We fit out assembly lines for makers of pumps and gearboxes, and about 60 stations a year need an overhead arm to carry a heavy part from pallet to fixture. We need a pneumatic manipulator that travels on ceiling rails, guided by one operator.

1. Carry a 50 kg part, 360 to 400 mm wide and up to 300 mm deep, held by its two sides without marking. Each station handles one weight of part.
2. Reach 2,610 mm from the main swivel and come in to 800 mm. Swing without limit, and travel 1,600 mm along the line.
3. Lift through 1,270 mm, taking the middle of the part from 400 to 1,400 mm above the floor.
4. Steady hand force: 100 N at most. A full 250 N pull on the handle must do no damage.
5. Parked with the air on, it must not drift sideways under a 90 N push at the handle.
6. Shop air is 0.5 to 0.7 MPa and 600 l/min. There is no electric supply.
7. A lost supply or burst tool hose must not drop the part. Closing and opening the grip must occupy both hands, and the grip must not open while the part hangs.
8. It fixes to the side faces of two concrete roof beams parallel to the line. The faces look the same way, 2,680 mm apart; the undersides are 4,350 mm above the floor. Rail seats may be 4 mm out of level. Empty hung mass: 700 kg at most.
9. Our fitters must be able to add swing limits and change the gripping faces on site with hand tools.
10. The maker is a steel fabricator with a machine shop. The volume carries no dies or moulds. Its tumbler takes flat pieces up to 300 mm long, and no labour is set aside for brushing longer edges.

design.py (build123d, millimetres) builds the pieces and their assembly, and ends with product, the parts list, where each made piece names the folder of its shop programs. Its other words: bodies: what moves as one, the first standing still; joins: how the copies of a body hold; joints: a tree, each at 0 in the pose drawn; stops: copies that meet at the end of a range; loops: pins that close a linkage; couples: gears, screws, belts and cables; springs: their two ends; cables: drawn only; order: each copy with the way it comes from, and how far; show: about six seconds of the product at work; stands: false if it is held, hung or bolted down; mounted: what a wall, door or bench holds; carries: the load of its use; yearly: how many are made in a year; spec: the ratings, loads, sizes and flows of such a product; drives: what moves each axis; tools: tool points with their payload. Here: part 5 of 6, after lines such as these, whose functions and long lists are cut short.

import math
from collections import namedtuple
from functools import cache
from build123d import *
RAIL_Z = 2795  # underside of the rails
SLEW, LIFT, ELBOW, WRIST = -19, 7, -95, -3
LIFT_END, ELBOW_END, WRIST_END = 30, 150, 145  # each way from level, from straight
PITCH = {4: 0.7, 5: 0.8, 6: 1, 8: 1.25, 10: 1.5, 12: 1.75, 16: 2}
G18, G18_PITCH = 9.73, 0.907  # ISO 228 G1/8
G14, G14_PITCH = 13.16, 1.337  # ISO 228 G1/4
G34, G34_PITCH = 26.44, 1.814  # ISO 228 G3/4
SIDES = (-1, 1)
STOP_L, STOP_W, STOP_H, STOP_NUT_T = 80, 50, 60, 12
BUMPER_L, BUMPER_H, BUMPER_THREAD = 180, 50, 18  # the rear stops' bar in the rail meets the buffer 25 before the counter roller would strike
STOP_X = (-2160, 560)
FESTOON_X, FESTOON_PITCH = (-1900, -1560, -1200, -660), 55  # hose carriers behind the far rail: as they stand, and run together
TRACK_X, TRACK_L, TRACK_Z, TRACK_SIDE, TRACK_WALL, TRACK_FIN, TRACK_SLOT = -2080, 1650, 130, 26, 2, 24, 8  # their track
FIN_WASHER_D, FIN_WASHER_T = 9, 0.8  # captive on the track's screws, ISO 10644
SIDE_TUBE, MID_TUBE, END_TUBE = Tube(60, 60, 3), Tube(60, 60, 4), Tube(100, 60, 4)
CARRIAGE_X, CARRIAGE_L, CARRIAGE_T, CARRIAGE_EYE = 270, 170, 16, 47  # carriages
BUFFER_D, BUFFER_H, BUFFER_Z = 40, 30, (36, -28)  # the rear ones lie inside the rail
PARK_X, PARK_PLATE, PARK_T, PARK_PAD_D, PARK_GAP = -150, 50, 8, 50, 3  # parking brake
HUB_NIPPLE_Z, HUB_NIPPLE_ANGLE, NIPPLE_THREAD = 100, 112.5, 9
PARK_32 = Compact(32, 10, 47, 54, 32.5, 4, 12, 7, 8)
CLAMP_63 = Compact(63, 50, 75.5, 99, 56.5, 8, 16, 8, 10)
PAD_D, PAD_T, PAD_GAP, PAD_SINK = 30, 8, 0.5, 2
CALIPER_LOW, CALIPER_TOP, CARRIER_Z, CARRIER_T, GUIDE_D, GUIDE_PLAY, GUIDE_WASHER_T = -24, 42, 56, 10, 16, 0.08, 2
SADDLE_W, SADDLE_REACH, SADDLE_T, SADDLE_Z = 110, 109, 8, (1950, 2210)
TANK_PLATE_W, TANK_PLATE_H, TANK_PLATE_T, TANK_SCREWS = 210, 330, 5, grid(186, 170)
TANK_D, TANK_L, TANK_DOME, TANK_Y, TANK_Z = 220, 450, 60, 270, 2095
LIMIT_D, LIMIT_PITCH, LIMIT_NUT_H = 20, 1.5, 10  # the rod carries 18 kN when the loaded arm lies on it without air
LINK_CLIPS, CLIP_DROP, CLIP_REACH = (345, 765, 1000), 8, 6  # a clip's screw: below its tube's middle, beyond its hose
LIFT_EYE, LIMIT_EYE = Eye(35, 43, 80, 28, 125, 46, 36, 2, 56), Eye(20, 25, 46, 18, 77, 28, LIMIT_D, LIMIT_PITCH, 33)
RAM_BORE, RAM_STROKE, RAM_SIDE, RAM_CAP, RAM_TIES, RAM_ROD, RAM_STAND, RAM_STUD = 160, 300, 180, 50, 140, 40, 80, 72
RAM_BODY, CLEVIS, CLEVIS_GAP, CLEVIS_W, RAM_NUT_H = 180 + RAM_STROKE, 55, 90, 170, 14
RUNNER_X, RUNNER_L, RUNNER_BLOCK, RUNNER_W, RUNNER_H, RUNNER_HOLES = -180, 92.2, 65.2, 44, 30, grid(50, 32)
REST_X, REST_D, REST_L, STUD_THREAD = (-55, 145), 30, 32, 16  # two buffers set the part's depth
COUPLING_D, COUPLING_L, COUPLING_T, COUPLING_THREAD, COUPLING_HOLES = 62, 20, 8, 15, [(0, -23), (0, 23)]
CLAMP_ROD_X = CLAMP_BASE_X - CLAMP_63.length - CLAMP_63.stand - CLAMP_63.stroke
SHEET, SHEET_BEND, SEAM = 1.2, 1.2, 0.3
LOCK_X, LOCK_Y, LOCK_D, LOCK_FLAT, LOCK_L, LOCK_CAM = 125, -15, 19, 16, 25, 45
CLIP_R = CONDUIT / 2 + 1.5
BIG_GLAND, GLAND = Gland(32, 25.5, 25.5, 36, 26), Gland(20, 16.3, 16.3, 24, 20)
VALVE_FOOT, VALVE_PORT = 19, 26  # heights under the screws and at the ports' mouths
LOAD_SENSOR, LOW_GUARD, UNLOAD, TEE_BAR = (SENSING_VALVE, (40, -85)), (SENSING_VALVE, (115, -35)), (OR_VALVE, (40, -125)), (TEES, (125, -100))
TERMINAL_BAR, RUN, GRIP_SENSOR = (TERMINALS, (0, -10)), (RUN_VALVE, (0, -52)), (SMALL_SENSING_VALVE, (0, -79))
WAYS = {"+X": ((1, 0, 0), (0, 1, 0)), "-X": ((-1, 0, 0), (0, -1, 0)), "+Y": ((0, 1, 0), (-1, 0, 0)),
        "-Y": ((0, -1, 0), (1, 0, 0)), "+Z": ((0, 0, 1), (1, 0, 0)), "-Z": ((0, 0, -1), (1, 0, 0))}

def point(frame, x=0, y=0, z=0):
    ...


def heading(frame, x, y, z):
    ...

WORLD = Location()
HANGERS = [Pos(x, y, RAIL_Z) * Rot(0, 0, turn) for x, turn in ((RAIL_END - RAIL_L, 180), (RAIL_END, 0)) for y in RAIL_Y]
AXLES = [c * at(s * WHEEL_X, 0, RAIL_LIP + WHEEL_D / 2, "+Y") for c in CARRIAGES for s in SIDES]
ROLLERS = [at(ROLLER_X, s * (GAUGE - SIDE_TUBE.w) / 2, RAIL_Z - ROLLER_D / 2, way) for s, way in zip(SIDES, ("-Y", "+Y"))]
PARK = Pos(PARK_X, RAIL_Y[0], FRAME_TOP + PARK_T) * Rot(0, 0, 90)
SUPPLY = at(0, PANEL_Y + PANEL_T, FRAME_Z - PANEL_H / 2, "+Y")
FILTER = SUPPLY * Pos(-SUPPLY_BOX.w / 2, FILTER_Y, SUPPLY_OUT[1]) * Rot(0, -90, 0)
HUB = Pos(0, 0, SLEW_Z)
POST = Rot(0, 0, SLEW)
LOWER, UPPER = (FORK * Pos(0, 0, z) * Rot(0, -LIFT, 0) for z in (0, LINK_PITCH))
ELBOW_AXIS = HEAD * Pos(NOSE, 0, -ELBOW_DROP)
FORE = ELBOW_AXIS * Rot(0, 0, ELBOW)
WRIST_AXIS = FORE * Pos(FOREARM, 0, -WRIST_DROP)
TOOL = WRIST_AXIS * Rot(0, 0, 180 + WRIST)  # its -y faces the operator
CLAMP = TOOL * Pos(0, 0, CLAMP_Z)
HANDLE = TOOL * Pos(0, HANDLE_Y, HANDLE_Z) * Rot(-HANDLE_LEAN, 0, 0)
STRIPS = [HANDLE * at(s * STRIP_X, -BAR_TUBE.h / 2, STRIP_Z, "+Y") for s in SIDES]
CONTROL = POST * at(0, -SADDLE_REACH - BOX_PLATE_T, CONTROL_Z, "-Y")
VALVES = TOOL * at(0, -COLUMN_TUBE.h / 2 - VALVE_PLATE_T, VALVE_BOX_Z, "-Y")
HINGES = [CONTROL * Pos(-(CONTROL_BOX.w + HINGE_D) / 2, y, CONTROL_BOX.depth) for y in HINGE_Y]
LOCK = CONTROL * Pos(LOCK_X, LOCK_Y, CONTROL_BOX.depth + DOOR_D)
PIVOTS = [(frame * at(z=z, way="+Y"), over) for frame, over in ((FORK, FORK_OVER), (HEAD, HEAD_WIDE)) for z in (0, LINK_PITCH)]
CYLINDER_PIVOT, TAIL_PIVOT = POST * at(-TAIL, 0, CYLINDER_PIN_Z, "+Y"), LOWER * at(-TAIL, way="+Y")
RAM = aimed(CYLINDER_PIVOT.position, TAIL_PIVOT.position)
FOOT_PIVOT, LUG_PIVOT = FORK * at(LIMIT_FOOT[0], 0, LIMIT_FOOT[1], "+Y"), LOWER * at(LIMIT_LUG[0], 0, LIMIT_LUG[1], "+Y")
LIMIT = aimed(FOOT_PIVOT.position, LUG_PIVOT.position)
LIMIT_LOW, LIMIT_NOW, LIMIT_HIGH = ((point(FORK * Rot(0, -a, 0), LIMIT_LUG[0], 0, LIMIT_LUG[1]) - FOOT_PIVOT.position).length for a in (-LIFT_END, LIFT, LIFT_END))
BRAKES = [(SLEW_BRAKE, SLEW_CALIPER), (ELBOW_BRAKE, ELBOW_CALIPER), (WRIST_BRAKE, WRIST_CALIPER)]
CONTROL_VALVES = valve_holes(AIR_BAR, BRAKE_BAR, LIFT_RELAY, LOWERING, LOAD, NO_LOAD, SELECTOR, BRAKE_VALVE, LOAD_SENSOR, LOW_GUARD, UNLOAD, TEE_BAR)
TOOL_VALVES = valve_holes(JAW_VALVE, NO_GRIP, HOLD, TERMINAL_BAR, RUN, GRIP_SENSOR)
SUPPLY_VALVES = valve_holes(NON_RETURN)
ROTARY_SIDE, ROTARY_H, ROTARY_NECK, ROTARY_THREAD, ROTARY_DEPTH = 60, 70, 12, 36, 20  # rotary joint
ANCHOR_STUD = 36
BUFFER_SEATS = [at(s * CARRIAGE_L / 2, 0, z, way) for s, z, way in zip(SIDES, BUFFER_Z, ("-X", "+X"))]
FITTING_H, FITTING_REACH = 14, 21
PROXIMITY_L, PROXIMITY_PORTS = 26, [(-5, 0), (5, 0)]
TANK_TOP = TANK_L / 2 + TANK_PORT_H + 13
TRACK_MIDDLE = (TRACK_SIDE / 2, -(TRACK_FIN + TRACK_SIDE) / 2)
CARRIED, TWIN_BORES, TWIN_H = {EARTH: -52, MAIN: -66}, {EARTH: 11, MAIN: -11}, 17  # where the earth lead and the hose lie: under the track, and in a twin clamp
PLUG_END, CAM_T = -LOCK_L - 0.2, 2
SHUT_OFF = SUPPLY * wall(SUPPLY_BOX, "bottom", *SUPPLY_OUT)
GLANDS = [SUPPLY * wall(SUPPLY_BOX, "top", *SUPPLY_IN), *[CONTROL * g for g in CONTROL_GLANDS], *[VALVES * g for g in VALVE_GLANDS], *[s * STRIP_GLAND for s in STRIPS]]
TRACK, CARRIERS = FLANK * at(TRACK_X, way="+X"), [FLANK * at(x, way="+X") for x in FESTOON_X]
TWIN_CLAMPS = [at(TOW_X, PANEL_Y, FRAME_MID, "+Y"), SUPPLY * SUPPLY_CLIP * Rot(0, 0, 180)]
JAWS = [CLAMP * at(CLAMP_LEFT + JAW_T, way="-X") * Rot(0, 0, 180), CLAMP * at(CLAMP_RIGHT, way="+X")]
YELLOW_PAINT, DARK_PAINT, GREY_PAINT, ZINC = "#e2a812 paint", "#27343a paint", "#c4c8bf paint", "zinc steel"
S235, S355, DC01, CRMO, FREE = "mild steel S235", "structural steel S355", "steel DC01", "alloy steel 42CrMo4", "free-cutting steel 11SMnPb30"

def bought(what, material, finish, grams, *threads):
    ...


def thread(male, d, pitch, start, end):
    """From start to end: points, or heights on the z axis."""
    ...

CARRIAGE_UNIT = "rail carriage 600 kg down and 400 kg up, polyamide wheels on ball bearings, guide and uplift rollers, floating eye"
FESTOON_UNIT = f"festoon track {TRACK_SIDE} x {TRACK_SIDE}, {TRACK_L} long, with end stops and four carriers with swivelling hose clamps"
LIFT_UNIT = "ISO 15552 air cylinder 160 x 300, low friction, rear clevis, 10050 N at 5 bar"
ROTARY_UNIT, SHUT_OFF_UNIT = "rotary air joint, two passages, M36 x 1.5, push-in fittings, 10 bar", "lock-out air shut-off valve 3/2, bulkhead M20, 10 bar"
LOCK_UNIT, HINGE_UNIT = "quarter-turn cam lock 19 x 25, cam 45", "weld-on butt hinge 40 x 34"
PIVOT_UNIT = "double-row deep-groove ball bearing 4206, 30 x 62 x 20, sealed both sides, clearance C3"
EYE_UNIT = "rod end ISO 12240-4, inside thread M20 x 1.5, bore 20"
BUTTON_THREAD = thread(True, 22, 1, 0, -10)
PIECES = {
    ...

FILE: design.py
    "Trunnion buffer": bought("polyurethane die spring 50 x 22 x 20, 95 Shore A", "polyurethane rubber", "black rubber", 38),
    "Caliper washer": bought("large or penny washer ISO7093 M8, 24 x 2, zinc steel", "mild steel", ZINC, 6.2),
    "Pivot bearing outer": bought(PIVOT_UNIT, "bearing steel 100Cr6", "ground steel", 160),
    "Pivot bearing inner": bought(PIVOT_UNIT, "bearing steel 100Cr6", "ground steel", 130),
    "Anchor": bought("sleeve anchor M12 x 106 for concrete, sleeve 16", ZINC, ZINC, 130, thread(True, 12, 1.75, 0, ANCHOR_STUD)),
    "Boss bush": bought("wrapped composite bush 30 x 34 x 30", "steel-backed bronze and PTFE", "bronze", 45),
    "Carriage": bought(CARRIAGE_UNIT, "aluminium", "aluminium", 950, *[thread(False, 8, 1.25, seat.position, point(seat, z=-STUD_THREAD)) for seat in BUFFER_SEATS]),
    "Carriage wheels": bought(CARRIAGE_UNIT, "PA6", "white nylon", 240),
    **dict.fromkeys(("Carriage buffer", "Rest buffer"), bought("rubber buffer 40 x 30, stud M8", "rubber", "black rubber", 68, thread(True, 8, 1.25, 0, -12))),
    "Parking pad": bought("rubber buffer 50 x 13, stud M8", "rubber", "black rubber", 65, thread(True, 8, 1.25, 0, -12)),
    "Landing foot": bought("rubber buffer 50 x 13, stud M8, grey, non-marking", "rubber", "#8c8c86 plastic", 65, thread(True, 8, 1.25, 0, -12)),
    "Festoon track": bought(FESTOON_UNIT, "aluminium", "anodised aluminium", 980), "Hose carrier": bought(FESTOON_UNIT, "PA6", "black plastic", 45),
    "Track screw": bought("socket cap screw M4 x 10 with captive washer 9 x 0.8, ISO 10644", "steel 8.8", "steel", 1.9, thread(True, 4, PITCH[4], 0, FIN_WASHER_T - 10)),
    "Twin clamp": bought("twin tube clamp for 10 and 12 mm, one hole 4.5", "PP", "black plastic", 8),
    "Counter roller": bought("polyurethane wheel 100 x 50, bore 20, ball bearings, 350 kg", "polyurethane on aluminium", "black rubber", 650),
    "Roller axle": bought("shoulder screw 20 x 60, M16, ISO 7379, 12.9", "alloy steel 12.9", "steel", 250, thread(True, 16, 2, -4, -22)),
    "Brake pad": bought("brake friction puck 30 x 8, countersunk for M5", "friction lining", "#4a3a30 plastic", 10),
    "Grease nipple": bought("straight conical grease nipple, thread M6 x 1", ZINC, ZINC, 3.1, thread(True, 6, 1, -5.5, 0)),
    "Lift cylinder": bought(LIFT_UNIT, "aluminium", "anodised aluminium", 14500,
                            *[thread(False, G34, G34_PITCH, (0, -RAM_SIDE / 2, z), (0, 20 - RAM_SIDE / 2, z)) for z in (CLEVIS + RAM_CAP / 2, CLEVIS + RAM_BODY - RAM_CAP / 2)]),
    "Lift rod": bought(LIFT_UNIT, "chromed steel C45", "chrome", 6500, thread(True, 36, 2, CLEVIS + RAM_BODY + RAM_STAND, CLEVIS + RAM_BODY + RAM_STAND + RAM_STUD)),
    "Lift rod nut": bought("piston rod nut M36 x 2", "steel", ZINC, 170, thread(False, 36, 2, 0, RAM_NUT_H)),
    "Lift eye": bought("female rod end M36 x 2, bore 35", ZINC, ZINC, 1300, thread(False, 36, 2, -LIFT_EYE.reach, LIFT_EYE.deep - LIFT_EYE.reach)),
    "Lift eye ball": bought("female rod end M36 x 2, bore 35", "bearing steel", "chrome", 400),
    "Limit eye": bought(EYE_UNIT, ZINC, "blackened steel", 286, thread(False, LIMIT_D, LIMIT_PITCH, -LIMIT_EYE.reach, LIMIT_EYE.deep - LIMIT_EYE.reach)),
    "Limit eye ball": bought(EYE_UNIT, "bearing steel", "chrome", 94),
    "Jaw guide": bought("profile rail and carriage 20, long, 160 long", "bearing steel", "ground steel", 354),
    "Jaw runner": bought("profile rail and carriage 20, long, 160 long", "bearing steel", "ground steel", 390,
                         *[thread(False, 5, 0.8, (x, y, RUNNER_H), (x, y, RUNNER_H - 7.5)) for x, y in RUNNER_HOLES]),
    "Floating joint": bought("flanged floating joint M10 for a piston rod", "steel", "chrome", 250, thread(True, 10, 1.5, COUPLING_L, COUPLING_L + 13)),
    "Hinge box leaf": bought(HINGE_UNIT, S235, GREY_PAINT, 16), "Hinge door leaf": bought(HINGE_UNIT, S235, GREY_PAINT, 11),
    "Lock barrel": bought(LOCK_UNIT, "zinc die-cast", "chrome", 55, thread(True, LOCK_D, 1, 0, -LOCK_L)),
    "Lock plug": bought(LOCK_UNIT, "zinc die-cast", "chrome", 40, thread(False, 6, 1, PLUG_END - CAM_T, PLUG_END - CAM_T + 12)),
    "Lock cam": bought(LOCK_UNIT, ZINC, ZINC, 12),
    "Lock nut": bought(LOCK_UNIT, ZINC, ZINC, 3.2, thread(False, LOCK_D, 1, 0, 3)),

    "Air coupling": bought("quick-release air coupling, 10 mm tube, 10 bar", "brass", "nickel", 170),
    "Air tank": bought("air receiver 14 litres, 10 bar, with feet, elbows and drain cock", "steel", "#8d8f8a paint", 8500, thread(False, G14, G14_PITCH, TANK_TOP, TANK_TOP - 8),
                       *[thread(False, 8, 1.25, (x, SADDLE_REACH + TANK_PLATE_T - TANK_Y, z), (x, SADDLE_REACH + TANK_PLATE_T - TANK_Y + 10, z)) for x, z in TANK_SCREWS]),
    "Safety valve": bought("safety relief valve G1/4, set to 8 bar", "brass", "brass", 55, thread(True, G14, G14_PITCH, 0, -7)),
    "Grommet": bought("open rubber grommet, hole 20, bore 12, for a 6 mm wall", "rubber", "black rubber", 4),
    "Rotary joint body": bought(ROTARY_UNIT, "aluminium", "anodised aluminium", 280),
    "Rotary joint shaft": bought(ROTARY_UNIT, "stainless steel", "stainless steel", 260, thread(True, ROTARY_THREAD, 1.5, 0, -15)),
    "Filter regulator": bought("air filter regulator G1/2 with return flow, gauge and bracket, 10 bar", "aluminium", "aluminium", 750),
    "Shut-off valve": bought(SHUT_OFF_UNIT, "aluminium", "white paint", 280, thread(True, GLAND.thread, 1.5, 0, -12)),
    "Shut-off knob": bought(SHUT_OFF_UNIT, "ABS", "#a01828 plastic", 60),
    "Non-return valve": bought("air non-return valve, 10 mm tube, 10 bar", "aluminium", "aluminium", 220),
    "Air manifold": bought("air manifold, six push-in ports, 10 bar", "aluminium", "aluminium", 165),
    "Brake manifold": bought("air manifold with four piloted non-return valves and a hand release, push-in ports, 10 bar", "aluminium", "aluminium", 190),
    "Tube terminals": bought("modular push-in air distributors, a bank of eleven, 10 bar", "acetal", "black plastic", 160),
    "Tube tees": bought("modular push-in air distributors, a bank of three, 10 bar", "acetal", "black plastic", 50),
    "Balance regulator": bought("precision air regulator, 0.1 to 8 bar", "aluminium", "light grey paint", 300),
    "Air relay": bought("air-piloted precision regulator with silencer, 4000 l/min", "aluminium", "light grey paint", 650),
    "Pilot valve": bought("air-piloted 5/2 valve, spring return, push-in ports", "aluminium", "aluminium", 150),
    "Selector valve": bought("air-piloted 3/2 valve, bistable, any port as inlet, push-in ports", "aluminium", "aluminium", 170),
    "Lowering valve": bought("air-piloted 3/2 valve, normally open, with exhaust throttle, 10 mm tube", "aluminium", "aluminium", 250),
    "Run valve": bought("pneumatic pressure-sequence valve 3/2, open above its setting, 1 to 8 bar, 6 mm tube", "aluminium", "aluminium", 130),
    "Clamp valve": bought("air-piloted 5/2 valve, bistable, with exhaust throttles and a lockable inlet throttle, push-in ports", "aluminium", "aluminium", 175),
    "Sensing valve": bought("pneumatic pressure-sensing valve 3/2, open below its setting, 1 to 8 bar", "aluminium", "aluminium", 100),
    "Grip valve": bought("pneumatic pressure-sensing valve 3/2, open below its setting, 0.3 to 2 bar, 3 mm tube", "aluminium", "aluminium", 100),
    "Logic valve": bought("pneumatic OR valve, 3 mm tube", "acetal", "blue plastic", 30),
    "Shuttle valve": bought("pneumatic OR valve, 4 mm tube", "acetal", "blue plastic", 30),
    "Holding valve": bought("piloted non-return valve with hand release, banjo G1/8, 6 mm tube, 10 bar", "brass", "nickel", 35, thread(True, G18, G18_PITCH, 0, -6)),
    "Jaw sensor": bought("pneumatic 3/2 proximity valve for a magnetic piston, with groove clamp, 3 mm tube", "PA6", "black plastic", 14),
    "Lift sensor": bought("pneumatic 3/2 proximity valve for a magnetic piston, with tie rod clamp, 4 mm tube", "PA6", "black plastic", 30),
    "Blocking valve": bought("air-piloted 2/2 blocking valve with throttle, gauge port and bleed screw, banjo G3/4", "aluminium", "nickel", 240, thread(True, G34, G34_PITCH, 0, -15)),
    "Lift breather": bought("sintered silencer G3/4", "bronze", "bronze", 70, thread(True, G34, G34_PITCH, 0, -0.6 * G34)),
    "Breather": bought("sintered silencer G1/8", "bronze", "nickel", 7, thread(True, G18, G18_PITCH, 0, -0.6 * G18)),
    "Air elbow": bought("push-in elbow G1/8, 6 mm tube, swivelling, 10 bar", "brass", "nickel", 13, thread(True, G18, G18_PITCH, 0, -6)),
    "Green button": bought("pneumatic push-button valve 3/2, 22 mm, green", "PA6", "#18804a plastic", 35, BUTTON_THREAD),
    "Yellow button": bought("pneumatic push-button valve 3/2, 22 mm, latching, yellow", "PA6", "#e8cf70 plastic", 35, BUTTON_THREAD),
    "Load button": bought("pneumatic push-button valve 3/2, 22 mm, yellow", "PA6", "#e8cf70 plastic", 35, BUTTON_THREAD),
    "Stop button": bought("pneumatic emergency stop valve 3/2, normally open, 22 mm, twist release", "PA6", "#c8281e plastic", 50, BUTTON_THREAD),
    "Enable button": bought("pneumatic mushroom valve 3/2, 22 mm, red", "PA6", "#c8281e plastic", 50, BUTTON_THREAD),
    "Start button": bought("pneumatic push-button valve 3/2, 22 mm, grey", "PA6", "#b4b4a4 plastic", 35, BUTTON_THREAD),
    "Indicator": bought("pneumatic pressure indicator, 22 mm", "PA6", "#b4b4a4 plastic", 25, BUTTON_THREAD),
    "Button nut": bought("hex lock nut M22x1, 26 across flats, 2.5 high", "brass", "nickel", 4, thread(False, 22, 1, 0, 2.5)),
    "Conduit gland": bought("conduit gland M32 x 1.5 for 25 mm conduit", "PA6", "black plastic", 22, thread(True, 32, 1.5, 0, -9)),
    "Conduit gland nut": bought("hex lock nut M32x1.5, 36 across flats, 4 high", "brass", "nickel", 10, thread(False, 32, 1.5, 0, 4)),
    "Gland": bought("conduit gland M20 x 1.5 for 16 mm conduit", "PA6", "black plastic", 9, thread(True, 20, 1.5, 0, -9)),
    "Gland nut": bought("hex lock nut M20x1.5, 24 across flats, 3 high", "brass", "nickel", 5, thread(False, 20, 1.5, 0, 3)),
    "Hose clip": bought("steel loop clamp for 25 mm conduit, one hole 4.5", ZINC, ZINC, 18),
}


def copies(name, first, last=None):
    """Copies 1 to first, or first to last."""
    return [f"{name}-{k}" for k in (range(1, first + 1) if last is None else range(first, last + 1))]


def one(*names):
    return [f"{name}-1" for name in names]


def share(name, k, count):
    """The k-th set of count copies, from 0."""
    return copies(name, k * count + 1, (k + 1) * count)


SWIVELS = ("Slew", "Elbow", "Wrist")
SHOES = one("Large shoe", "Middle shoe", "Small shoe")


def brake_part(k, name):
    return f"{SWIVELS[k]} {name}-1"


def brake_screws(k):
    return copies(f"{SWIVELS[k]} brake screw", 4)


def guides(k):
    return [copy for name in ("guide", "spring", "washer", "screw") for copy in share(f"Caliper {name}", k, 2)]


def standing(name):
    return copies(f"{name} cup", 2) + one(f"{name} seal")


def turning(name):
    return copies(f"{name} cone", 2) + one(f"{name} spindle", f"{name} spacer", f"{name} tab washer", f"{name} locknut")


PIVOT_NAMES = (("Fork", 1), ("Fork", 2), ("Head", 1), ("Head", 2))


def pivot_part(k, name):
    return f"{PIVOT_NAMES[k][0]} {name}-{PIVOT_NAMES[k][1]}"


def pin_ends(k):
    return share("End washer", k, 2) + share("Pin screw", k, 2)


def pinned(k):
    """What a pivot's pin clamps between its cheeks."""
    return [pivot_part(k, "pin"), pivot_part(k, "sleeve"), *share("Pivot bearing inner", k, 2), *share("Pivot collar", k, 2), *pin_ends(k)]


def link(k):
    return [f"Link tube-{k + 1}", f"Fork hub-{k + 1}", f"Head hub-{k + 1}", *share("Pivot bearing outer", k, 2), *share("Pivot bearing outer", k + 2, 2)]


CONTROL_UNITS = [*one("Air manifold", "Brake manifold", "Air relay", "Selector valve", "Pilot valve", "Lowering valve", "Shuttle valve", "Tube tees"),
                 *copies("Balance regulator", 2), *copies("Sensing valve", 2)]
TOOL_UNITS = [*one("Clamp valve", "Tube terminals", "Run valve", "Grip valve"), *copies("Logic valve", 2)]

VALVE_SCREWS = copies("Valve screw", len(SUPPLY_VALVES + CONTROL_VALVES + TOOL_VALVES))
CONTROL_UNIT_SCREWS, TOOL_UNIT_SCREWS = VALVE_SCREWS[len(SUPPLY_VALVES):-len(TOOL_VALVES)], VALVE_SCREWS[-len(TOOL_VALVES):]
BUTTONS = [*copies("Green button", 2), *one("Load button", "Yellow button", "Stop button", "Enable button", "Start button"), *copies("Indicator", 5)]

BODIES = {
    "ceiling": copies("Rail", 2),
    "trolley": [*copies("Side tube", 2), *copies("Mid tube", 2), *copies("End tube", 2), *copies("Frame cap", 4), *copies("Carriage lug", 8), *copies("Carriage", 4),
                *copies("Carriage bolt", 4), *copies("Carriage nut", 4), *copies("Carriage buffer", 4), *copies("Roller arm", 2), *copies("Roller cheek", 2),
                *copies("Stay screw", 2), "Conduit stay-1", *copies("Twin clamp", 2), *copies("Twin clamp screw", 2), "Clip nut-1",
                *copies("Roller axle", 2), *copies("Parking screw", 4), *copies("Panel post", 2), *copies("Filter bolt", 2), *copies("Filter nut", 2),
                *copies("Hub rib", 8), *copies("Hub screw", 8), *copies("Slew disc screw", 8), *copies("Cover screw", 4), *copies("Valve screw", 2),
                *copies("Box screw", 4), *copies("Lid screw", 4), *standing("Slew"), "Air elbow-4", "Breather-4", "Gland nut-10",
                *one("Deck", "Parking plate", "Parking cylinder", "Panel", "Supply box", "Supply lid", "Non-return valve", "Filter regulator", "Shut-off valve",
                     "Shut-off knob", "Slew hub", "Grease nipple", "Slew disc", "Rotary joint body", "Hub cover", "Gland", "Gland nut")],
    **{f"wheels {k}": [f"Carriage wheels-{k}"] for k in range(1, 9)},
    **{f"roller {k}": [f"Counter roller-{k}"] for k in (1, 2)},
    "parking piston": one("Parking rod", "Parking pad"),
    **{f"carrier {k}": [f"Hose carrier-{k}"] for k in range(1, 5)},
    "post": [*turning("Slew"), *pinned(0), *pinned(1), *copies("Spindle screw", 8), *copies("Post screw", 8), *copies("Saddle", 4), *copies("Tank screw", 4),
             *copies("Boss bush", 2), *copies("Fork cheek", 2), *copies("Fork screw", 8), *copies("Hinge box leaf", 2),
             *CONTROL_UNITS, *CONTROL_UNIT_SCREWS, *copies("Post dowel", 4), *pin_ends(7), *copies("Box screw", 5, 8), *copies("Gland", 2, 4),
             *copies("Gland nut", 2, 4), *copies("Grommet", 2), "Safety valve-1", *copies("Limit boss", 2), *guides(0),
             *one("Rotary joint shaft", "Slew flange", "Post tube", "Post flange", "Post foot", "Control plate", "Tank plate", "Air tank", "Cylinder lug",
                  "Cylinder boss", "Fork flange", "Control box", "Lock keeper", "Conduit gland", "Conduit gland nut", "Limit eye ball", "Limit pin")],
    "door": [*one("Control door", "Lock barrel", "Lock nut"), *copies("Hinge door leaf", 2)],
    "lock": one("Lock plug", "Lock cam", "Cam screw"),
    "lower link": [*link(0), *copies("Tail plate", 2), *copies("Tail ring", 2), *copies("Limit lug", 2), *pin_ends(5), *copies("Hose clip", 2, 4), *copies("Clip screw", 2, 4),
                   *one("Tail pin", "Lift eye ball")],
    "upper link": link(1),
    "barrel": [*one("Lift cylinder", "Blocking valve", "Lift breather", "Lift sensor"), "Fork pin-3", *copies("Pivot ring", 2), *pin_ends(4)],
    "piston": one("Lift rod", "Lift rod nut", "Lift eye"),
    "limit rod": [*one("Limit eye", "Limit rod", "Limit buffer"), *copies("Limit washer", 2), *copies("Limit nut", 5)],
    "trunnion": [*one("Limit trunnion", "Trunnion buffer"), *copies("Limit washer", 3, 4), *pin_ends(6)],
    "head": [*pinned(2), *pinned(3), *standing("Elbow"), *copies("Head cheek", 2), *copies("Dog pad", 2), *copies("Elbow carrier screw", 2),
             *guides(1), "Grease nipple-2", *one("Elbow block", "Stop bar", "Elbow cap", "Elbow carrier", "Carrier heel")],
    "forearm": [*turning("Elbow"), *standing("Wrist"), *copies("Elbow disc screw", 6), *copies("Forearm screw", 6), *copies("Leg gusset", 4), *copies("Wrist screw", 6),
                *copies("Wrist carrier screw", 2), *guides(2), *copies("Hose clip", 5, 7), *copies("Clip screw", 5, 7), *copies("Carrier spacer", 2), *copies("Flange dowel", 3),
                *one("Elbow disc", "Forearm flange", "Forearm tube", "Forearm cap", "Forearm knee", "Forearm leg", "Leg flange", "Wrist housing",
                     "Wrist carrier", "Stop finger", "Jack screw", "Elbow striker", "Heel screw"), *copies("Wrist pad", 2)],
    "column": [*turning("Wrist"), *copies("Wrist disc screw", 4), *copies("Column screw", 8), *copies("Column rib", 4), *copies("Foot screw", 4), *copies("Flange dowel", 4, 5),
               *TOOL_UNITS, *TOOL_UNIT_SCREWS, *copies("Box screw", 9, 12), *copies("Lid screw", 5, 16),
               *copies("Gland", 5, 9), *copies("Gland nut", 5, 9), *copies("Handle screw", 4), *copies("Handle bow", 2), *copies("Strip tab", 2), *copies("Strip lid", 2),
               *BUTTONS, *copies("Button nut", 12), *copies("Clamp beam", 2), *copies("Rest post", 2), *copies("Rest buffer", 2),
               *copies("Clamp end", 2), *copies("Guide seat", 2), *copies("Jaw guide", 2), *copies("Guide screw", 6), *copies("Clamp cylinder screw", 4),
               *copies("Holding valve", 2), "Conduit gland-2", "Conduit gland nut-2", "Pad plate-2", "Jaw pad-2", *copies("Jaw screw", 7, 12),
               *one("Wrist disc", "Wrist striker", "Wrist stop screw", "Column flange", "Column tube", "Column foot", "Valve plate", "Valve box", "Valve lid", "Handle stand", "Handle seat",
                    "Handle clamp", "Handle bar", "Left strip", "Right strip", "Clamp plate", "Clamp mount", "Clamp cylinder", "Fixed jaw", "Jaw sensor", "Landing boss", "Landing foot")],
    "jaw": [*one("Jaw", "Pad plate", "Jaw pad", "Jaw slider", "Pull lug", "Floating joint", "Clamp rod"), *copies("Jaw runner", 2), *copies("Runner screw", 8),
            *copies("Floating joint bolt", 2), *copies("Jaw screw", 6)],
    **{f"{name.lower()} caliper": [brake_part(k, "caliper"), brake_part(k, "brake cylinder"), *brake_screws(k), f"Brake pad-{2 * k + 1}", f"Pad screw-{2 * k + 1}",
                                   f"Air elbow-{k + 1}", f"Breather-{k + 1}"] for k, name in enumerate(SWIVELS)},
    **{f"{name.lower()} shoe": [SHOES[k], brake_part(k, "brake rod"), f"Brake pad-{2 * k + 2}", f"Pad screw-{2 * k + 2}"] for k, name in enumerate(SWIVELS)},
}


def join(how, first, *others):
    return [[first, other, how] for other in others]


def bracket_welds(b):
    welds = []
    for side in (0, 1):
        k, ties = 2 * b + side + 1, share("Bracket tie", 2 * b + side, 2)
        for row, post in enumerate(("Bracket upright", "Bracket stub")):
            sill, web = f"Bracket sill-{2 * b + row + 1}", f"Bracket gusset-{4 * b + 2 * row + side + 1}"
            welds += join("weld", f"{post}-{k}", sill, web, *ties) + join("weld", sill, web)
        welds += join("weld", f"Bracket upright-{k}", f"Anchor plate-{k}")
    return welds


# Welds are MAG fillets, TIG at the handle and the hinges; the keeper is spot welded. Lugs and bosses are welded on gauges.
# Round flanges and guide seats are faced, pin holes reamed and bearing seats bored or ground after welding. Screws in tapped holes get thread locker.
# The beams are levelled and welded to their brackets on site.
JOINS = [
    *[w for b in range(4) for w in bracket_welds(b)],
    *join("weld", "Cross beam-1", "Bracket tie-1", "Bracket sill-2", "Bracket tie-5", *copies("Beam foot", 2)),
    *join("weld", "Cross beam-2", *copies("Bracket sill", 5, 8), *copies("Beam foot", 3, 4)),
    *[[f"Hanger plate-{k}", f"Hanger cheek-{k}", "weld"] for k in range(1, 9)],
    *[w for k in (0, 1) for w in join("weld", f"Side tube-{k + 1}", *copies("Mid tube", 2), *copies("End tube", 2), *share("Frame cap", k, 2),
                                      *share("Carriage lug", k, 2), *share("Carriage lug", k + 2, 2))
      + join("weld", f"Roller arm-{k + 1}", f"Frame cap-{2 * k + 1}", f"Roller cheek-{k + 1}")],
    *join("weld", "Deck-1", *copies("Mid tube", 2)), *join("weld", "Side tube-1", "Parking plate-1"), *join("weld", "End tube-1", *copies("Roller cheek", 2)),
    *join("weld", "Side tube-2", *copies("Panel post", 2)), *join("weld", "Panel-1", *copies("Panel post", 2)),
    *join("weld", "Slew hub-1", *copies("Hub rib", 8)),
    *join("weld", "Post tube-1", *one("Post flange", "Post foot", "Cylinder lug"), *copies("Saddle", 4)), *join("weld", "Cylinder lug-1", *one("Cylinder boss", "Post flange")),
    *join("weld", "Control plate-1", *copies("Saddle", 2)), *join("weld", "Tank plate-1", *copies("Saddle", 3, 4)),
    *[w for k in (1, 2) for w in join("weld", f"Fork cheek-{k}", "Fork flange-1", f"Limit boss-{k}")], *join("weld", "Wrist carrier-1", "Stop finger-1"),
    *join("weld", "Control box-1", "Lock keeper-1", *copies("Hinge box leaf", 2)), *join("weld", "Control door-1", *copies("Hinge door leaf", 2)),
    *join("weld", "Link tube-1", "Fork hub-1", "Head hub-1", *copies("Tail plate", 2), *copies("Limit lug", 2)), *join("weld", "Fork hub-1", *copies("Tail plate", 2)),
    *join("weld", "Link tube-2", "Fork hub-2", "Head hub-2"),
    *join("weld", "Elbow block-1", *copies("Head cheek", 2)), *join("weld", "Stop bar-1", *copies("Head cheek", 2)), *join("weld", "Elbow carrier-1", "Carrier heel-1"),
    *join("weld", "Forearm tube-1", *one("Forearm flange", "Forearm cap", "Forearm knee", "Elbow striker")),
    *join("weld", "Forearm leg-1", *one("Forearm knee", "Leg flange"), *copies("Leg gusset", 4)), *join("weld", "Leg flange-1", *copies("Leg gusset", 4)),
    *join("weld", "Column tube-1", *one("Column flange", "Column foot", "Valve plate", "Handle stand"), *copies("Column rib", 4)),
    *join("weld", "Column flange-1", *copies("Column rib", 4)), *join("weld", "Handle stand-1", "Handle seat-1"),
    *join("weld", "Handle bar-1", *copies("Handle bow", 2), *copies("Strip tab", 2)), *join("weld", "Handle bow-1", "Handle bow-2"),
    *[w for name in one("Left strip", "Right strip") for w in join("weld", name, *copies("Strip tab", 2))],
    *join("weld", "Clamp beam-1", *copies("Clamp end", 2), "Guide seat-2", "Clamp mount-1", "Clamp plate-1"), *join("weld", "Clamp end-2", "Fixed jaw-1"),
    *join("weld", "Clamp beam-2", *copies("Clamp end", 2), "Guide seat-1", "Clamp mount-1", "Landing boss-1", *copies("Rest post", 2)),
    *join("weld", "Jaw slider-1", "Jaw-1", "Pull lug-1"),
    *join("glue", "Pad plate-1", "Jaw pad-1"), *join("glue", "Pad plate-2", "Jaw pad-2"),
    *join("glue", "Trunnion buffer-1", *copies("Limit washer", 3, 4)), *join("glue", "Limit trunnion-1", "Limit washer-4"),
    *join("glue", "Limit buffer-1", *copies("Limit washer", 2)), *join("glue", "Stop bar-1", *copies("Dog pad", 2)),
    *join("glue", "Stop finger-1", *copies("Wrist pad", 2)),
    *[j for name, housing in zip(SWIVELS, one("Slew hub", "Elbow block", "Wrist housing")) for j in join("press", housing, *standing(name))],
    *join("press", "Post flange-1", *copies("Post dowel", 2)), *join("press", "Fork flange-1", *copies("Post dowel", 3, 4)), *join("press", "Forearm flange-1", "Flange dowel-1"),
    *join("press", "Wrist housing-1", *copies("Flange dowel", 2, 3)), *join("press", "Clamp plate-1", *copies("Flange dowel", 4, 5)),
    *[j for k in range(4) for j in join("press", pivot_part(k, "hub"), *share("Pivot bearing outer", k, 2))],
    *join("press", "Cylinder boss-1", *copies("Boss bush", 2)), *join("press", "Elbow block-1", "Elbow cap-1"), *join("press", "Limit rod-1", "Limit buffer-1"),
    *join("clamp", "Handle clamp-1", "Handle bar-1"), *join("clamp", "Hose clip-1", "Air coupling-1"),
    *join("clamp", "Jaw sensor-1", "Clamp cylinder-1"), *join("clamp", "Lift sensor-1", "Lift cylinder-1"),
]


def joint(name, kind, on, moves, place, way=(0, 0, 1), span=None, **more):
    return {"name": name, "type": kind, "on": on, "moves": moves, "at": list(place.position), "axis": list(heading(place, *way)), **({"range": list(span)} if span else {}), **more}


def stops(name, span, low, high):
    return [{"joint": name, "at": end, "between": pair} for end, pair in zip(span, (low, high))]


BACK = (0, 0, -1)
BUFFER_X = CARRIAGE_X + CARRIAGE_L / 2 + BUFFER_H
TRAVEL_RANGE = (STOP_X[0] - STOP_L / 2 + BUMPER_L + BUFFER_X, STOP_X[1] - STOP_L / 2 - BUFFER_X)
TOWED = [(TRACK_X + (k + 0.6) * FESTOON_PITCH - x) / TRAVEL_RANGE[0] for k, x in enumerate(FESTOON_X)]  # each hose carrier's share of the travel
LIFT_RANGE = (-LIFT_END - LIFT, LIFT_END - LIFT)
ELBOW_RANGE = (-ELBOW_END - ELBOW, ELBOW_END - ELBOW)
WRIST_RANGE = (-WRIST_END - WRIST, WRIST_END - WRIST)
BRAKE_HOSTS = ("post", "head", "forearm")

# The operator moves trolley and swivels by hand; their brakes close by air. Only the lift and the clamp are powered.
JOINTS = [
    joint("travel", "slide", "ceiling", "trolley", Pos(0, 0, RAIL_Z), (1, 0, 0), TRAVEL_RANGE),
    joint("slew", "hinge", "trolley", "post", HUB),
    joint("lift", "hinge", "post", "lower link", PIVOTS[0][0], BACK, LIFT_RANGE),
    joint("head", "hinge", "lower link", "head", PIVOTS[2][0], BACK),
    joint("elbow", "hinge", "head", "forearm", ELBOW_AXIS, span=ELBOW_RANGE),
    joint("wrist", "hinge", "forearm", "column", WRIST_AXIS, span=WRIST_RANGE),
    joint("clamp", "slide", "column", "jaw", CLAMP * Pos(CLAMP_ROD_X, 0, 0), (1, 0, 0), (0, CLAMP_63.stroke)),
    joint("upper link", "hinge", "post", "upper link", PIVOTS[1][0], BACK),
    joint("barrel", "hinge", "post", "barrel", CYLINDER_PIVOT),
    joint("piston", "slide", "barrel", "piston", RAM * Pos(0, 0, CLEVIS + RAM_BODY)),
    joint("limit rod", "hinge", "post", "limit rod", FOOT_PIVOT),
    joint("trunnion", "slide", "limit rod", "trunnion", LIMIT * Pos(0, 0, LIMIT_NOW)),
    *[joint(f"wheels {k}", "hinge", "trolley", f"wheels {k}", axle) for k, axle in enumerate(AXLES, 1)],
    *[joint(f"roller {k}", "hinge", "trolley", f"roller {k}", roller * Pos(0, 0, SIDE_TUBE.w / 2)) for k, roller in enumerate(ROLLERS, 1)],
    joint("parking brake", "slide", "trolley", "parking piston", PARK * Pos(0, 0, PARK_32.length), span=(0, PARK_GAP)),
    *[joint(f"carrier {k}", "slide", "ceiling", f"carrier {k}", carrier * Pos(*TRACK_MIDDLE)) for k, carrier in enumerate(CARRIERS, 1)],
    *[j for name, host, (frame, _) in zip(map(str.lower, SWIVELS), BRAKE_HOSTS, BRAKES) for j in (
        joint(f"{name} float", "slide", host, f"{name} caliper", frame, span=(0, PAD_GAP)),
        joint(f"{name} brake", "slide", f"{name} caliper", f"{name} shoe", frame * Pos(0, 0, CALIPER_TOP), BACK, (0, 2 * PAD_GAP), after={f"{name} float": PAD_GAP}))],
    joint("door", "hinge", "post", "door", HINGES[0], (0, -1, 0), (0, 180), after={"lock": 90}),
    joint("lock", "hinge", "door", "lock", LOCK, span=(0, 90), holds_by=one("Lock barrel", "Lock plug")),
]

STOP_LIST = [
    *stops("travel", TRAVEL_RANGE, one("Carriage buffer", "Bumper bar"), ["Carriage buffer-3", "End stop-3"]),
    *stops("lift", LIFT_RANGE, ["Limit washer-3", "Limit nut-3"], one("Limit trunnion", "Limit washer")),
    *stops("elbow", ELBOW_RANGE, one("Elbow striker", "Dog pad"), ["Elbow striker-1", "Dog pad-2"]),
    *stops("wrist", WRIST_RANGE, one("Wrist striker", "Wrist pad"), ["Wrist striker-1", "Wrist pad-2"]),
    *stops("clamp", (0, CLAMP_63.stroke), one("Clamp rod", "Clamp cylinder"), one("Clamp rod", "Clamp cylinder")),
    *stops("parking brake", (0, PARK_GAP), one("Parking rod", "Parking cylinder"), one("Parking pad", "Rail")),
    *[s for k, name in enumerate(SWIVELS) for s in (
        *stops(f"{name.lower()} float", (0, PAD_GAP), [brake_part(k, "caliper"), f"Caliper washer-{2 * k + 1}"], [f"Brake pad-{2 * k + 1}", f"{name} disc-1"]),
        *stops(f"{name.lower()} brake", (0, 2 * PAD_GAP), [brake_part(k, "brake rod"), brake_part(k, "brake cylinder")], [f"Brake pad-{2 * k + 2}", f"{name} disc-1"]))],
]


# ---------------------------------------------------------------- order of assembly
def put(what, frame=None, way="+Z", travel=60):
    """A step; the copies come from that side of the frame."""
    step = {"put": [what] if isinstance(what, str) else list(what)}
    return step if frame is None else {**step, "from": list(heading(frame, *WAYS[way][0])), "travel": travel}


def pair(names, frame, axis="Y", travel=60):
    """Two copies, one from each side."""
    return [put(name, frame, sign + axis, travel) for name, sign in zip(names, "-+")]


def group(name, *steps):
    return {"group": name, "steps": list(steps)}


def bracket_steps(b):
    sides = [group(f"bracket {b + 1} side {s + 1}", put(f"Bracket upright-{2 * b + s + 1}"), put(share("Bracket tie", 2 * b + s, 2), WORLD, "+Y"),
                   put(f"Bracket stub-{2 * b + s + 1}", WORLD, "+Y"), put(f"Anchor plate-{2 * b + s + 1}", WORLD, "+Y")) for s in (0, 1)]
    return group(f"bracket {b + 1}", *sides, put(f"@bracket {b + 1} side 1"), put(share("Bracket sill", b, 2), WORLD, "+X"), put(f"@bracket {b + 1} side 2", WORLD, "+X"),
                 put(share("Bracket gusset", b, 4), WORLD))


def lower_bearing(name):
    return [put(one(f"{name} cup", f"{name} cone"), WORLD, "-Z", 80), put(f"{name} seal-1", WORLD, "-Z")]


def upper_bearing(name):
    return [put(f"{name} spacer-1", WORLD, travel=200), put([f"{name} cup-2", f"{name} cone-2"], WORLD, travel=90),
            put(f"{name} tab washer-1", WORLD), put(f"{name} locknut-1", WORLD)]


def caliper_steps(k):
    frame, name = BRAKES[k][0], SWIVELS[k].lower()
    cylinder = group(f"{name} brake cylinder", put([brake_part(k, "brake cylinder"), brake_part(k, "brake rod")]), put(SHOES[k], frame, "-Z"),
                     put(f"Brake pad-{2 * k + 2}", frame, "-Z"), put(f"Pad screw-{2 * k + 2}", frame, "-Z"), put([f"Air elbow-{k + 1}", f"Breather-{k + 1}"], frame, "+X"))
    return [group(f"{name} caliper", cylinder, put(brake_part(k, "caliper")), put(f"Brake pad-{2 * k + 1}", frame, travel=70), put(f"Pad screw-{2 * k + 1}", frame, travel=80),
                  put(f"@{name} brake cylinder", frame), put(brake_screws(k), frame, travel=80)),
            put(f"@{name} caliper", frame, "+X", 120), put(share("Caliper spring", k, 2), frame, "+X"), put(share("Caliper guide", k, 2), frame, "-Z", 85),
            put(share("Caliper washer", k, 2), frame, "-Z", 10), put(share("Caliper screw", k, 2), frame, "-Z", 92)]


def gland_steps(*numbers):
    return [s for k in numbers for s in (put(f"Gland-{k}", GLANDS[k - 1], travel=15), put(f"Gland nut-{k}", GLANDS[k - 1], "-Z", 12))]


def lid_steps(name, frame, k):
    return [put(name, frame, travel=25), *pair([share("Lid screw", 2 * k, 2), share("Lid screw", 2 * k + 1, 2)], frame, "X", 10)]


def hub_steps(k):
    rings = [[f"Pivot bearing outer-{n}", f"Pivot bearing inner-{n}"] for n in (2 * k + 1, 2 * k + 2)]
    return [put(rings[0], POST, "-Y"), put(pivot_part(k, "sleeve"), POST, "+Y", 150), put(rings[1], POST, "+Y")]


def end_steps(k):
    return [*pair(share("End washer", k, 2), POST, travel=20), *pair(share("Pin screw", k, 2), POST, travel=25)]


def pin_steps(k):
    return [*pair(share("Pivot collar", k, 2), POST, travel=25), put(pivot_part(k, "pin"), POST, "+Y", 200), *end_steps(k)]


def clip_steps(first, last, frame, way):
    return [put(copies("Hose clip", first, last), frame, way), put(copies("Clip screw", first, last), frame, way)]


def rail_steps(r):
    """A rail is fitted out on the floor, and hoisted."""
    rear, front = r, r + 2

    def both(name, count):
        return share(name, rear, count) + share(name, front, count)

    steps = [put(f"Rail-{r + 1}")]
    for k, way, travel, nut in ((rear, "-X", 2200, "Bumper bar"), (front, "+X", 500, "Stop backing")):
        hanger = HANGERS[k]
        steps += [group(f"carriage {k + 1}", put([f"Carriage-{k + 1}", *share("Carriage wheels", k, 2)]), put(f"Carriage buffer-{k + 1}", WORLD, way)),
                  put(f"@carriage {k + 1}", WORLD, way, travel), put(f"{nut}-{r + 1}", WORLD, way, 300),
                  put(f"End stop-{k + 1}", WORLD, "-Z"), put(share("End stop bolt", k, 2), WORLD, "-Z", 90), put(share("Rail spacer", k, 3), WORLD, "+Y", 90),
                  *[group(f"hanger {n}", put(f"Hanger plate-{n}"), put(f"Hanger cheek-{n}", WORLD, "-Z")) for n in (2 * k + 1, 2 * k + 2)],
                  *pair([f"@hanger {2 * k + 1}", f"@hanger {2 * k + 2}"], hanger), put(share("Rail bolt", k, 3), hanger, "-Y", 130), put(share("Rail nut", k, 3), hanger, "+Y"),
                  put(f"Rail end plate-{k + 1}", WORLD, way, 100), put(share("End plate screw", k, 4), WORLD, way, 100)]
    return [group(f"rail {r + 1}", *steps), put(both("Levelling shim", 2), WORLD, "-Z"), put(f"@rail {r + 1}", WORLD, "-Z"),
            put(both("Beam washer", 4), WORLD, "-Z", 200), put(both("Beam bolt", 4), WORLD, "-Z", 200)]


def pad_steps(k):
    return [group(f"pad {k + 1}", put(f"Pad plate-{k + 1}"), put(f"Jaw pad-{k + 1}", JAWS[k], "-Z")), put(f"@pad {k + 1}", JAWS[k], "-Z"), put(share("Jaw screw", k, 6), JAWS[k])]


TROLLEY_STEPS = [
    group("hub", put("Slew hub-1"), put(copies("Hub rib", 8), WORLD, "-Z", 200)),
    put("Side tube-1"), put(copies("Mid tube", 2) + copies("End tube", 2), WORLD, "+Y"), put("Side tube-2", WORLD, "+Y"),
    *pair([["Frame cap-1", "Frame cap-3"], ["Frame cap-2", "Frame cap-4"]], WORLD, "X"),
    put(["Deck-1", "Parking plate-1", *copies("Carriage lug", 8)], WORLD), put(copies("Roller arm", 2), WORLD, "-X"), put(copies("Roller cheek", 2), WORLD),
    put(copies("Panel post", 2), WORLD, "-Z"), put("Panel-1", WORLD, "+Y"), put("Conduit stay-1", WORLD, "-Z"), put(copies("Stay screw", 2), WORLD, "-Z"),
    put("@hub", WORLD, "-Z", 100), put(copies("Hub screw", 8), WORLD, "-Z"), put("Grease nipple-1", Rot(0, 0, HUB_NIPPLE_ANGLE), "+X", 20),
    *lower_bearing("Slew"),
    put("Slew disc-1", WORLD, "-Z"), put(copies("Slew disc screw", 8), WORLD, "-Z"),
    put("Slew spindle-1", WORLD, "-Z", 220), *upper_bearing("Slew"),
    # both tubes are plugged into the rotary joint first, and go down the spindle ahead of it
    put(one("Rotary joint body", "Rotary joint shaft"), WORLD), put("Hub cover-1", WORLD, travel=90), put(copies("Cover screw", 4), WORLD),
    put("Slew flange-1", WORLD, "-Z"), put(copies("Spindle screw", 8), WORLD, "-Z"),
    *caliper_steps(0),
    put(one("Parking cylinder", "Parking rod"), WORLD), put(copies("Parking screw", 4), WORLD, travel=70), put("Parking pad-1", WORLD), put(["Air elbow-4", "Breather-4"], WORLD, "+Y"),
    *pair(copies("Counter roller", 2), WORLD), *pair(copies("Roller axle", 2), WORLD, travel=90),
    put("Supply box-1", SUPPLY), put(copies("Box screw", 4), SUPPLY, travel=170), put("Non-return valve-1", SUPPLY, travel=170), put(copies("Valve screw", 2), SUPPLY, travel=170),
    *gland_steps(1), put(one("Shut-off valve", "Shut-off knob"), SHUT_OFF), put("Gland nut-10", SHUT_OFF, "-Z", 20),
    *[put(f"{name}-{k}", clamp) for k, clamp in enumerate(TWIN_CLAMPS, 1) for name in ("Twin clamp", "Twin clamp screw")], put("Clip nut-1", WORLD, "-Z", 15),
    put("Filter regulator-1", FILTER), put(copies("Filter bolt", 2), FILTER, travel=15), put(copies("Filter nut", 2), FILTER, "-Z", 15), *lid_steps("Supply lid-1", SUPPLY, 0),
]

CEILING_STEPS = [
    put("Cross beam-1"),
    *[s for b in (0, 1) for s in (bracket_steps(b), put(f"@bracket {b + 1}", WORLD))],
    group("right beam", bracket_steps(2), bracket_steps(3), put("Cross beam-2"), put("@bracket 3", WORLD), put("@bracket 4", WORLD)), put("@right beam", WORLD, "-Z"),
    put(copies("Beam foot", 4), WORLD, "-Z"), put(copies("Anchor", 32), WORLD, "+Y"), put(copies("Anchor nut", 32), WORLD, "-Y"),
    *rail_steps(0), *rail_steps(1),
    group("trolley", *TROLLEY_STEPS), put("@trolley", WORLD, "-Z", 200), put(copies("Carriage bolt", 4), WORLD, "-Y", 70), put(copies("Carriage nut", 4), WORLD, "+Y"),
    group("coupling", put("Air coupling-1"), put("Hose clip-1", WORLD, "-Z")), put("@coupling", WORLD, "+Y"),
    put("Clip screw-1", WORLD, "+Y"), put(["Festoon track-1", *copies("Hose carrier", 4)], WORLD, "+Y"), put(copies("Track screw", 5), WORLD, "+Y"),
]

ARM_STEPS = [
    group("post", put("Post tube-1"), put("Post flange-1", WORLD), put("Post foot-1", WORLD, "-Z"), put("Cylinder lug-1", POST, "-X"), put("Cylinder boss-1", POST, "-X"),
          *pair([copies("Saddle", 2), copies("Saddle", 3, 4)], POST), *pair(one("Control plate", "Tank plate"), POST), *pair(copies("Boss bush", 2), POST),
          put(copies("Post dowel", 2), WORLD)),
    put("@post", WORLD, "-Z"), put(copies("Post screw", 8), WORLD, "-Z", 720),
    group("fork", put("Fork flange-1"), put(copies("Fork cheek", 2), WORLD, "-Z"), put(copies("Limit boss", 2), WORLD, "-Z", 80), put(copies("Post dowel", 3, 4), WORLD)),
    put("@fork", WORLD, "-Z"), put(copies("Fork screw", 8), WORLD, "-Z", 480),
    group("upper link", put("Link tube-2"), *pair(["Fork hub-2", "Head hub-2"], UPPER, "X"), *hub_steps(1), *hub_steps(3)),
    put("@upper link", POST, "+X", 160), *pin_steps(1),
    group("lower link", put("Link tube-1"), *pair(one("Fork hub", "Head hub"), LOWER, "X"), *pair(copies("Tail plate", 2), POST), *pair(copies("Limit lug", 2), POST),
          *hub_steps(0), *hub_steps(2), *clip_steps(2, 4, POST, "-Y"), put("Limit trunnion-1", POST, "+Y", 100), *end_steps(6),
          *[put(name, LIMIT, "-Z") for name in ("Limit washer-4", "Trunnion buffer-1", "Limit washer-3")],
          group("limit rod", put("Limit rod-1"), put("Limit nut-3", LIMIT, "-Z", 300), put("Limit nut-2", LIMIT, "-Z", 300), put("Limit nut-1", LIMIT, "-Z"),
                put(one("Limit eye", "Limit eye ball"), LIMIT, "-Z")),
          put("@limit rod", LIMIT, "-Z", 170), *[put(name, LIMIT, travel=70) for name in ("Limit washer-1", "Limit buffer-1", "Limit washer-2", "Limit nut-4", "Limit nut-5")]),
    put("@lower link", LOWER, "+X", 440), *pin_steps(0), put("Limit pin-1", POST, "+Y", 200), *end_steps(7),
    group("lift cylinder", put(one("Lift cylinder", "Lift rod")), put("Lift rod nut-1", RAM, travel=90), put(one("Lift eye", "Lift eye ball"), RAM, travel=90),
          put(one("Blocking valve", "Lift breather", "Lift sensor"), POST, "-Y")),
    put("@lift cylinder", POST, "-X", 150), put("Fork pin-3", POST, "+Y", 200), *pair(copies("Pivot ring", 2), POST, travel=20), *end_steps(4),
    put(copies("Tail ring", 2), POST, "-X", 80), put("Tail pin-1", POST, "+Y", 100), *end_steps(5),
    group("head", put("Elbow block-1"), *pair(copies("Head cheek", 2), POST), put("Stop bar-1", WORLD, "-Z"), *lower_bearing("Elbow"),
          *pair(copies("Dog pad", 2), POST), put("Grease nipple-2", POST, "-X", 20),
          group("elbow spindle", put("Elbow spindle-1"), put("Elbow disc-1", WORLD, travel=180), put(copies("Elbow disc screw", 6), WORLD)),
          put("@elbow spindle", WORLD, "-Z", 170), *upper_bearing("Elbow"), put("Elbow cap-1", WORLD),
          group("elbow carrier", put("Elbow carrier-1"), put("Carrier heel-1", WORLD)),
          put("@elbow carrier", POST, "+X"), put(copies("Elbow carrier screw", 2), POST, "+X"), *caliper_steps(1)),
    put("@head", POST, "+X", 120), *pin_steps(2), *pin_steps(3),
    group("forearm", put("Forearm tube-1"), put("Forearm cap-1", FORE, "-X"), put("Forearm flange-1", WORLD), put("Forearm knee-1", FORE, "+X"), put("Forearm leg-1", WORLD, "-Z"),
          put("Leg flange-1", WORLD, "-Z"), *pair(["Leg gusset-2", "Leg gusset-1"], FORE, "X"), *pair(["Leg gusset-4", "Leg gusset-3"], FORE),
          put(one("Elbow striker", "Flange dowel"), WORLD), put("Heel screw-1", FORE, "+Y"), *clip_steps(5, 7, FORE, "-Y")),
    put("@forearm", WORLD, "-Z"), put(copies("Forearm screw", 6), WORLD, "-Z"),
    group("wrist", put("Wrist housing-1"), *lower_bearing("Wrist"),
          group("wrist spindle", put("Wrist spindle-1"), put("Wrist disc-1", WORLD, travel=110), put([*copies("Wrist disc screw", 4), "Wrist striker-1"], WORLD),
                put("Wrist stop screw-1", WORLD)),
          put("@wrist spindle", WORLD, "-Z", 110), *upper_bearing("Wrist"), put(copies("Flange dowel", 2, 3), WORLD)),
    put("@wrist", WORLD, "-Z"), put(copies("Wrist screw", 6), WORLD, travel=300), put("Jack screw-1", WORLD, "-Z", 12),
    group("wrist carrier", put("Wrist carrier-1"), put("Stop finger-1", WORLD, "-Z"), *pair(copies("Wrist pad", 2), FORE)),
    put(copies("Carrier spacer", 2), FORE, "-X"), put("@wrist carrier", FORE, "-X", 100), put(copies("Wrist carrier screw", 2), WORLD, travel=55), *caliper_steps(2),
]

TOOL_STEPS = [
    group("column", put("Column tube-1"), put("Column flange-1", WORLD), put(copies("Column rib", 4), WORLD, "-Z"), put("Column foot-1", WORLD, "-Z"),
          put(one("Valve plate", "Handle stand"), TOOL, "-Y"), put("Handle seat-1", TOOL, "-Y")),
    put("@column", WORLD, "-Z"), put(copies("Column screw", 8), WORLD, "-Z", 30),
    group("clamp", put("Clamp beam-2"), *pair(copies("Clamp end", 2), TOOL, "X"), put("Clamp mount-1", WORLD), put("Clamp beam-1", WORLD), put("Clamp plate-1", WORLD),
          put([*copies("Guide seat", 2), *copies("Rest post", 2)], TOOL, "+Y"), put("Fixed jaw-1", TOOL, "+X"), put("Landing boss-1", WORLD, "-Z"), *pad_steps(1),
          put(copies("Rest buffer", 2), TOOL, "+Y"), put("Landing foot-1", WORLD, "-Z"), put(copies("Flange dowel", 4, 5), WORLD),
          put(copies("Jaw guide", 2), TOOL, "+Y"), put(copies("Guide screw", 6), TOOL, "+Y"), put(copies("Jaw runner", 2), TOOL, "-X", 120),
          group("jaw", put("Jaw slider-1"), put("Pull lug-1", TOOL, "-Y"), put("Jaw-1", TOOL, "-X"), *pad_steps(0)),
          put("@jaw", TOOL, "+Y", 100), put(copies("Runner screw", 8), TOOL, "+Y", 20),
          group("clamp cylinder", put(one("Clamp cylinder", "Clamp rod")), put("Floating joint-1", TOOL, "-X"), put(copies("Holding valve", 2), TOOL, "+Y"), put("Jaw sensor-1", WORLD)),
          put("@clamp cylinder", TOOL, "-Y", 110), put(copies("Clamp cylinder screw", 4), TOOL, "+X", 25), put(copies("Floating joint bolt", 2), TOOL, "+X", 22)),
    put("@clamp", WORLD, "-Z"), *[{"put": share("Foot screw", k, 2), "path": [[0, 0, 40], list(heading(TOOL, s, 0, 0) * 150)]} for k, s in enumerate(SIDES)],
    put("Valve box-1", VALVES), put(copies("Box screw", 9, 12), VALVES, travel=100),
    put(TOOL_UNITS, VALVES, travel=100), put(TOOL_UNIT_SCREWS, VALVES, travel=100), put("Conduit gland-2", WORLD, travel=15), put("Conduit gland nut-2", WORLD, "-Z", 12),
    *gland_steps(5, 6, 7), *lid_steps("Valve lid-1", VALVES, 1),
    group("handle", put("Handle bar-1"), put(copies("Strip tab", 2), HANDLE, "+Y"), *pair(one("Left strip", "Right strip"), HANDLE, "X"),
          *pair(copies("Handle bow", 2), HANDLE, "X"), *gland_steps(8, 9), put(BUTTONS, HANDLE, "-Y"),
          put(copies("Button nut", 12), HANDLE, "+Y"), *lid_steps("Strip lid-1", STRIPS[0], 2), *lid_steps("Strip lid-2", STRIPS[1], 3)),
    put("@handle", HANDLE, "-Y"), put("Handle clamp-1", HANDLE, "-Y"), put(copies("Handle screw", 4), HANDLE, "-Y"),
]

AIR_STEPS = [
    *pair(copies("Grommet", 2), POST, travel=20), put("Air tank-1", POST, "+Y", 20), put("Safety valve-1", WORLD, travel=20),
    put(copies("Tank screw", 4), POST, "-Y", 250),
    group("control box", put("Control box-1"), put("Lock keeper-1", CONTROL, "-X"),
          *[put([f"Hinge box leaf-{k}", f"Hinge door leaf-{k}"], CONTROL, "-X") for k in (1, 2)]),
    put("@control box", CONTROL), put(copies("Box screw", 5, 8), CONTROL, travel=180),
    put(CONTROL_UNITS, CONTROL, travel=180), put(CONTROL_UNIT_SCREWS, CONTROL, travel=180),
    put("Conduit gland-1", WORLD, "-Z", 15), put("Conduit gland nut-1", WORLD, travel=12), *gland_steps(2, 3, 4),
    group("door", put("Control door-1"), put(one("Lock barrel", "Lock plug"), CONTROL), *[put(name, CONTROL, "-Z") for name in one("Lock nut", "Lock cam", "Cam screw")]),
    {"put": ["@door"], "path": [list(heading(CONTROL, 0, 1, 0) * 30), list(heading(CONTROL, 0, 0, 1) * 60)]},
]


# ---------------------------------------------------------------- hoses and tubes
BLACK, BLUE = "black rubber", "#3048a8 plastic"
PLUGGED = SHEET + VALVE_PORT - 3  # where a tube ends in a valve


def via(body, frame, *points):
    """Points that a hose passes freely."""
    return [(body, point(frame, *p), None) for p in points]


def along(body, frame, way, *points):
    """Points where a port, gland or clip gives a hose its direction."""
    return [(body, point(frame, *p), heading(frame, *WAYS[way][0])) for p in points]


def laid(body, frame, d, *corners):
    """A tube laid in straights, with bends of five diameters' radius where there is room."""
    points = [point(frame, *c) for c in corners]
    ways = [(b - a).normalized() for a, b in zip(points, points[1:])]
    needs = [0, *[5 * d * math.tan(math.radians(a.get_angle(b)) / 2) for a, b in zip(ways, ways[1:])], 0]
    room = [min(1, ((b - a).length - 0.5) / (m + n)) for a, b, m, n in zip(points, points[1:], needs, needs[1:])]
    stations = [(body, points[0], ways[0])]
    for k in range(1, len(points) - 1):
        back = needs[k] * min(room[k - 1], room[k])
        stations += [(body, points[k] - ways[k - 1] * back, ways[k - 1]), (body, points[k] + ways[k] * back, ways[k])]
    return stations + [(body, points[-1], ways[-1])]


def directed(*legs):
    """The legs in a row, with a direction at each free point."""
    stations = [s for leg in legs for s in leg]
    return [(body, p, way or ((p - stations[k - 1][1]).normalized() + (stations[k + 1][1] - p).normalized()).normalized()) for k, (body, p, way) in enumerate(stations)]


def backward(stations):
    return [(body, p, -way if way else None) for body, p, way in reversed(stations)]


def sleeved(stations, offset):
    """The way of one tube in a conduit: its offset from the middle turns with each bend."""
    tube, before = [], stations[0][2]
    for body, p, way in stations:
        offset -= (before + way) * (offset.dot(way) / (1 + before.dot(way)))
        tube.append((body, p + offset, way))
        before = way
    return tube


def hose(d, finish, *legs):
    return {"d": d, "finish": finish, "through": [[body, list(p), list(way)] for body, p, way in directed(*legs)]}


def port(valve, name):
    """A port's x and y in its box, and its tube's size."""
    kind, (x, y) = valve
    return x + kind.ports[name][0], y + kind.ports[name][1], kind.ports[name][2]


def terminal(signal, row):
    return port(TERMINAL_BAR, (signal, row))


def tee(signal, row):
    return port(TEE_BAR, (signal, row))


def jumper(body, box, start, end, high):
    """From one port to another in the same box."""
    (*a, d), (*b, _) = start, end
    return hose(d, BLUE, laid(body, box, d, (*a, PLUGGED), (*a, high), (*b, high), (*b, PLUGGED)))


def leaving(body, box, start, high, out, *detour):
    """From a port to a point in one of its box's glands."""
    (*a, d), (x, y, z) = start, out
    return laid(body, box, d, (*a, PLUGGED), (*a, high), *[(*p, high) for p in detour], (x, y - math.copysign(40 + 2 * d, y), z), out)


def mouth(size, place, side, gland, across=0, up=0):
    """A point in a gland's mouth; side: -1 in the bottom wall, 1 in the top."""
    return place[0] + across, side * (size.h / 2 + gland.high), place[1] + up


def entry(box, size, gland, tube):
    """Where a tube that comes down its conduit meets the mouth of a box's top gland."""
    x, _, z = point(box.inverse(), *tube[-1][1])
    return x, size.h / 2 + gland.high, z


def clipped(body, clip, way):
    return along(body, clip, way, (0, CLIP_R + CLIP_REACH, CLIP_R))


def into(body, fitting, z=FITTING_H):
    """A tube's last stretch, into an elbow or banjo."""
    return along(body, fitting, "-X", (FITTING_REACH + 10, 0, z), (10, 0, z))


def into_sensor(body, face, k):
    return along(body, face, "-Z", *[(*PROXIMITY_PORTS[k], z) for z in (15, -5)])

def gripped(k, d):
    """Through a twin clamp, along the rails."""
    return along("trolley", TWIN_CLAMPS[k], "-X", *[(x, TWIN_BORES[d], TWIN_H / 2) for x in (10, -10)])


LOOPS = ((25, 0), (80, 95), (72, 45), (62, 45), (62, 60))  # each loop's slope where it leaves a carrier, and its straight beyond the bend
LOOP_BEND = 45
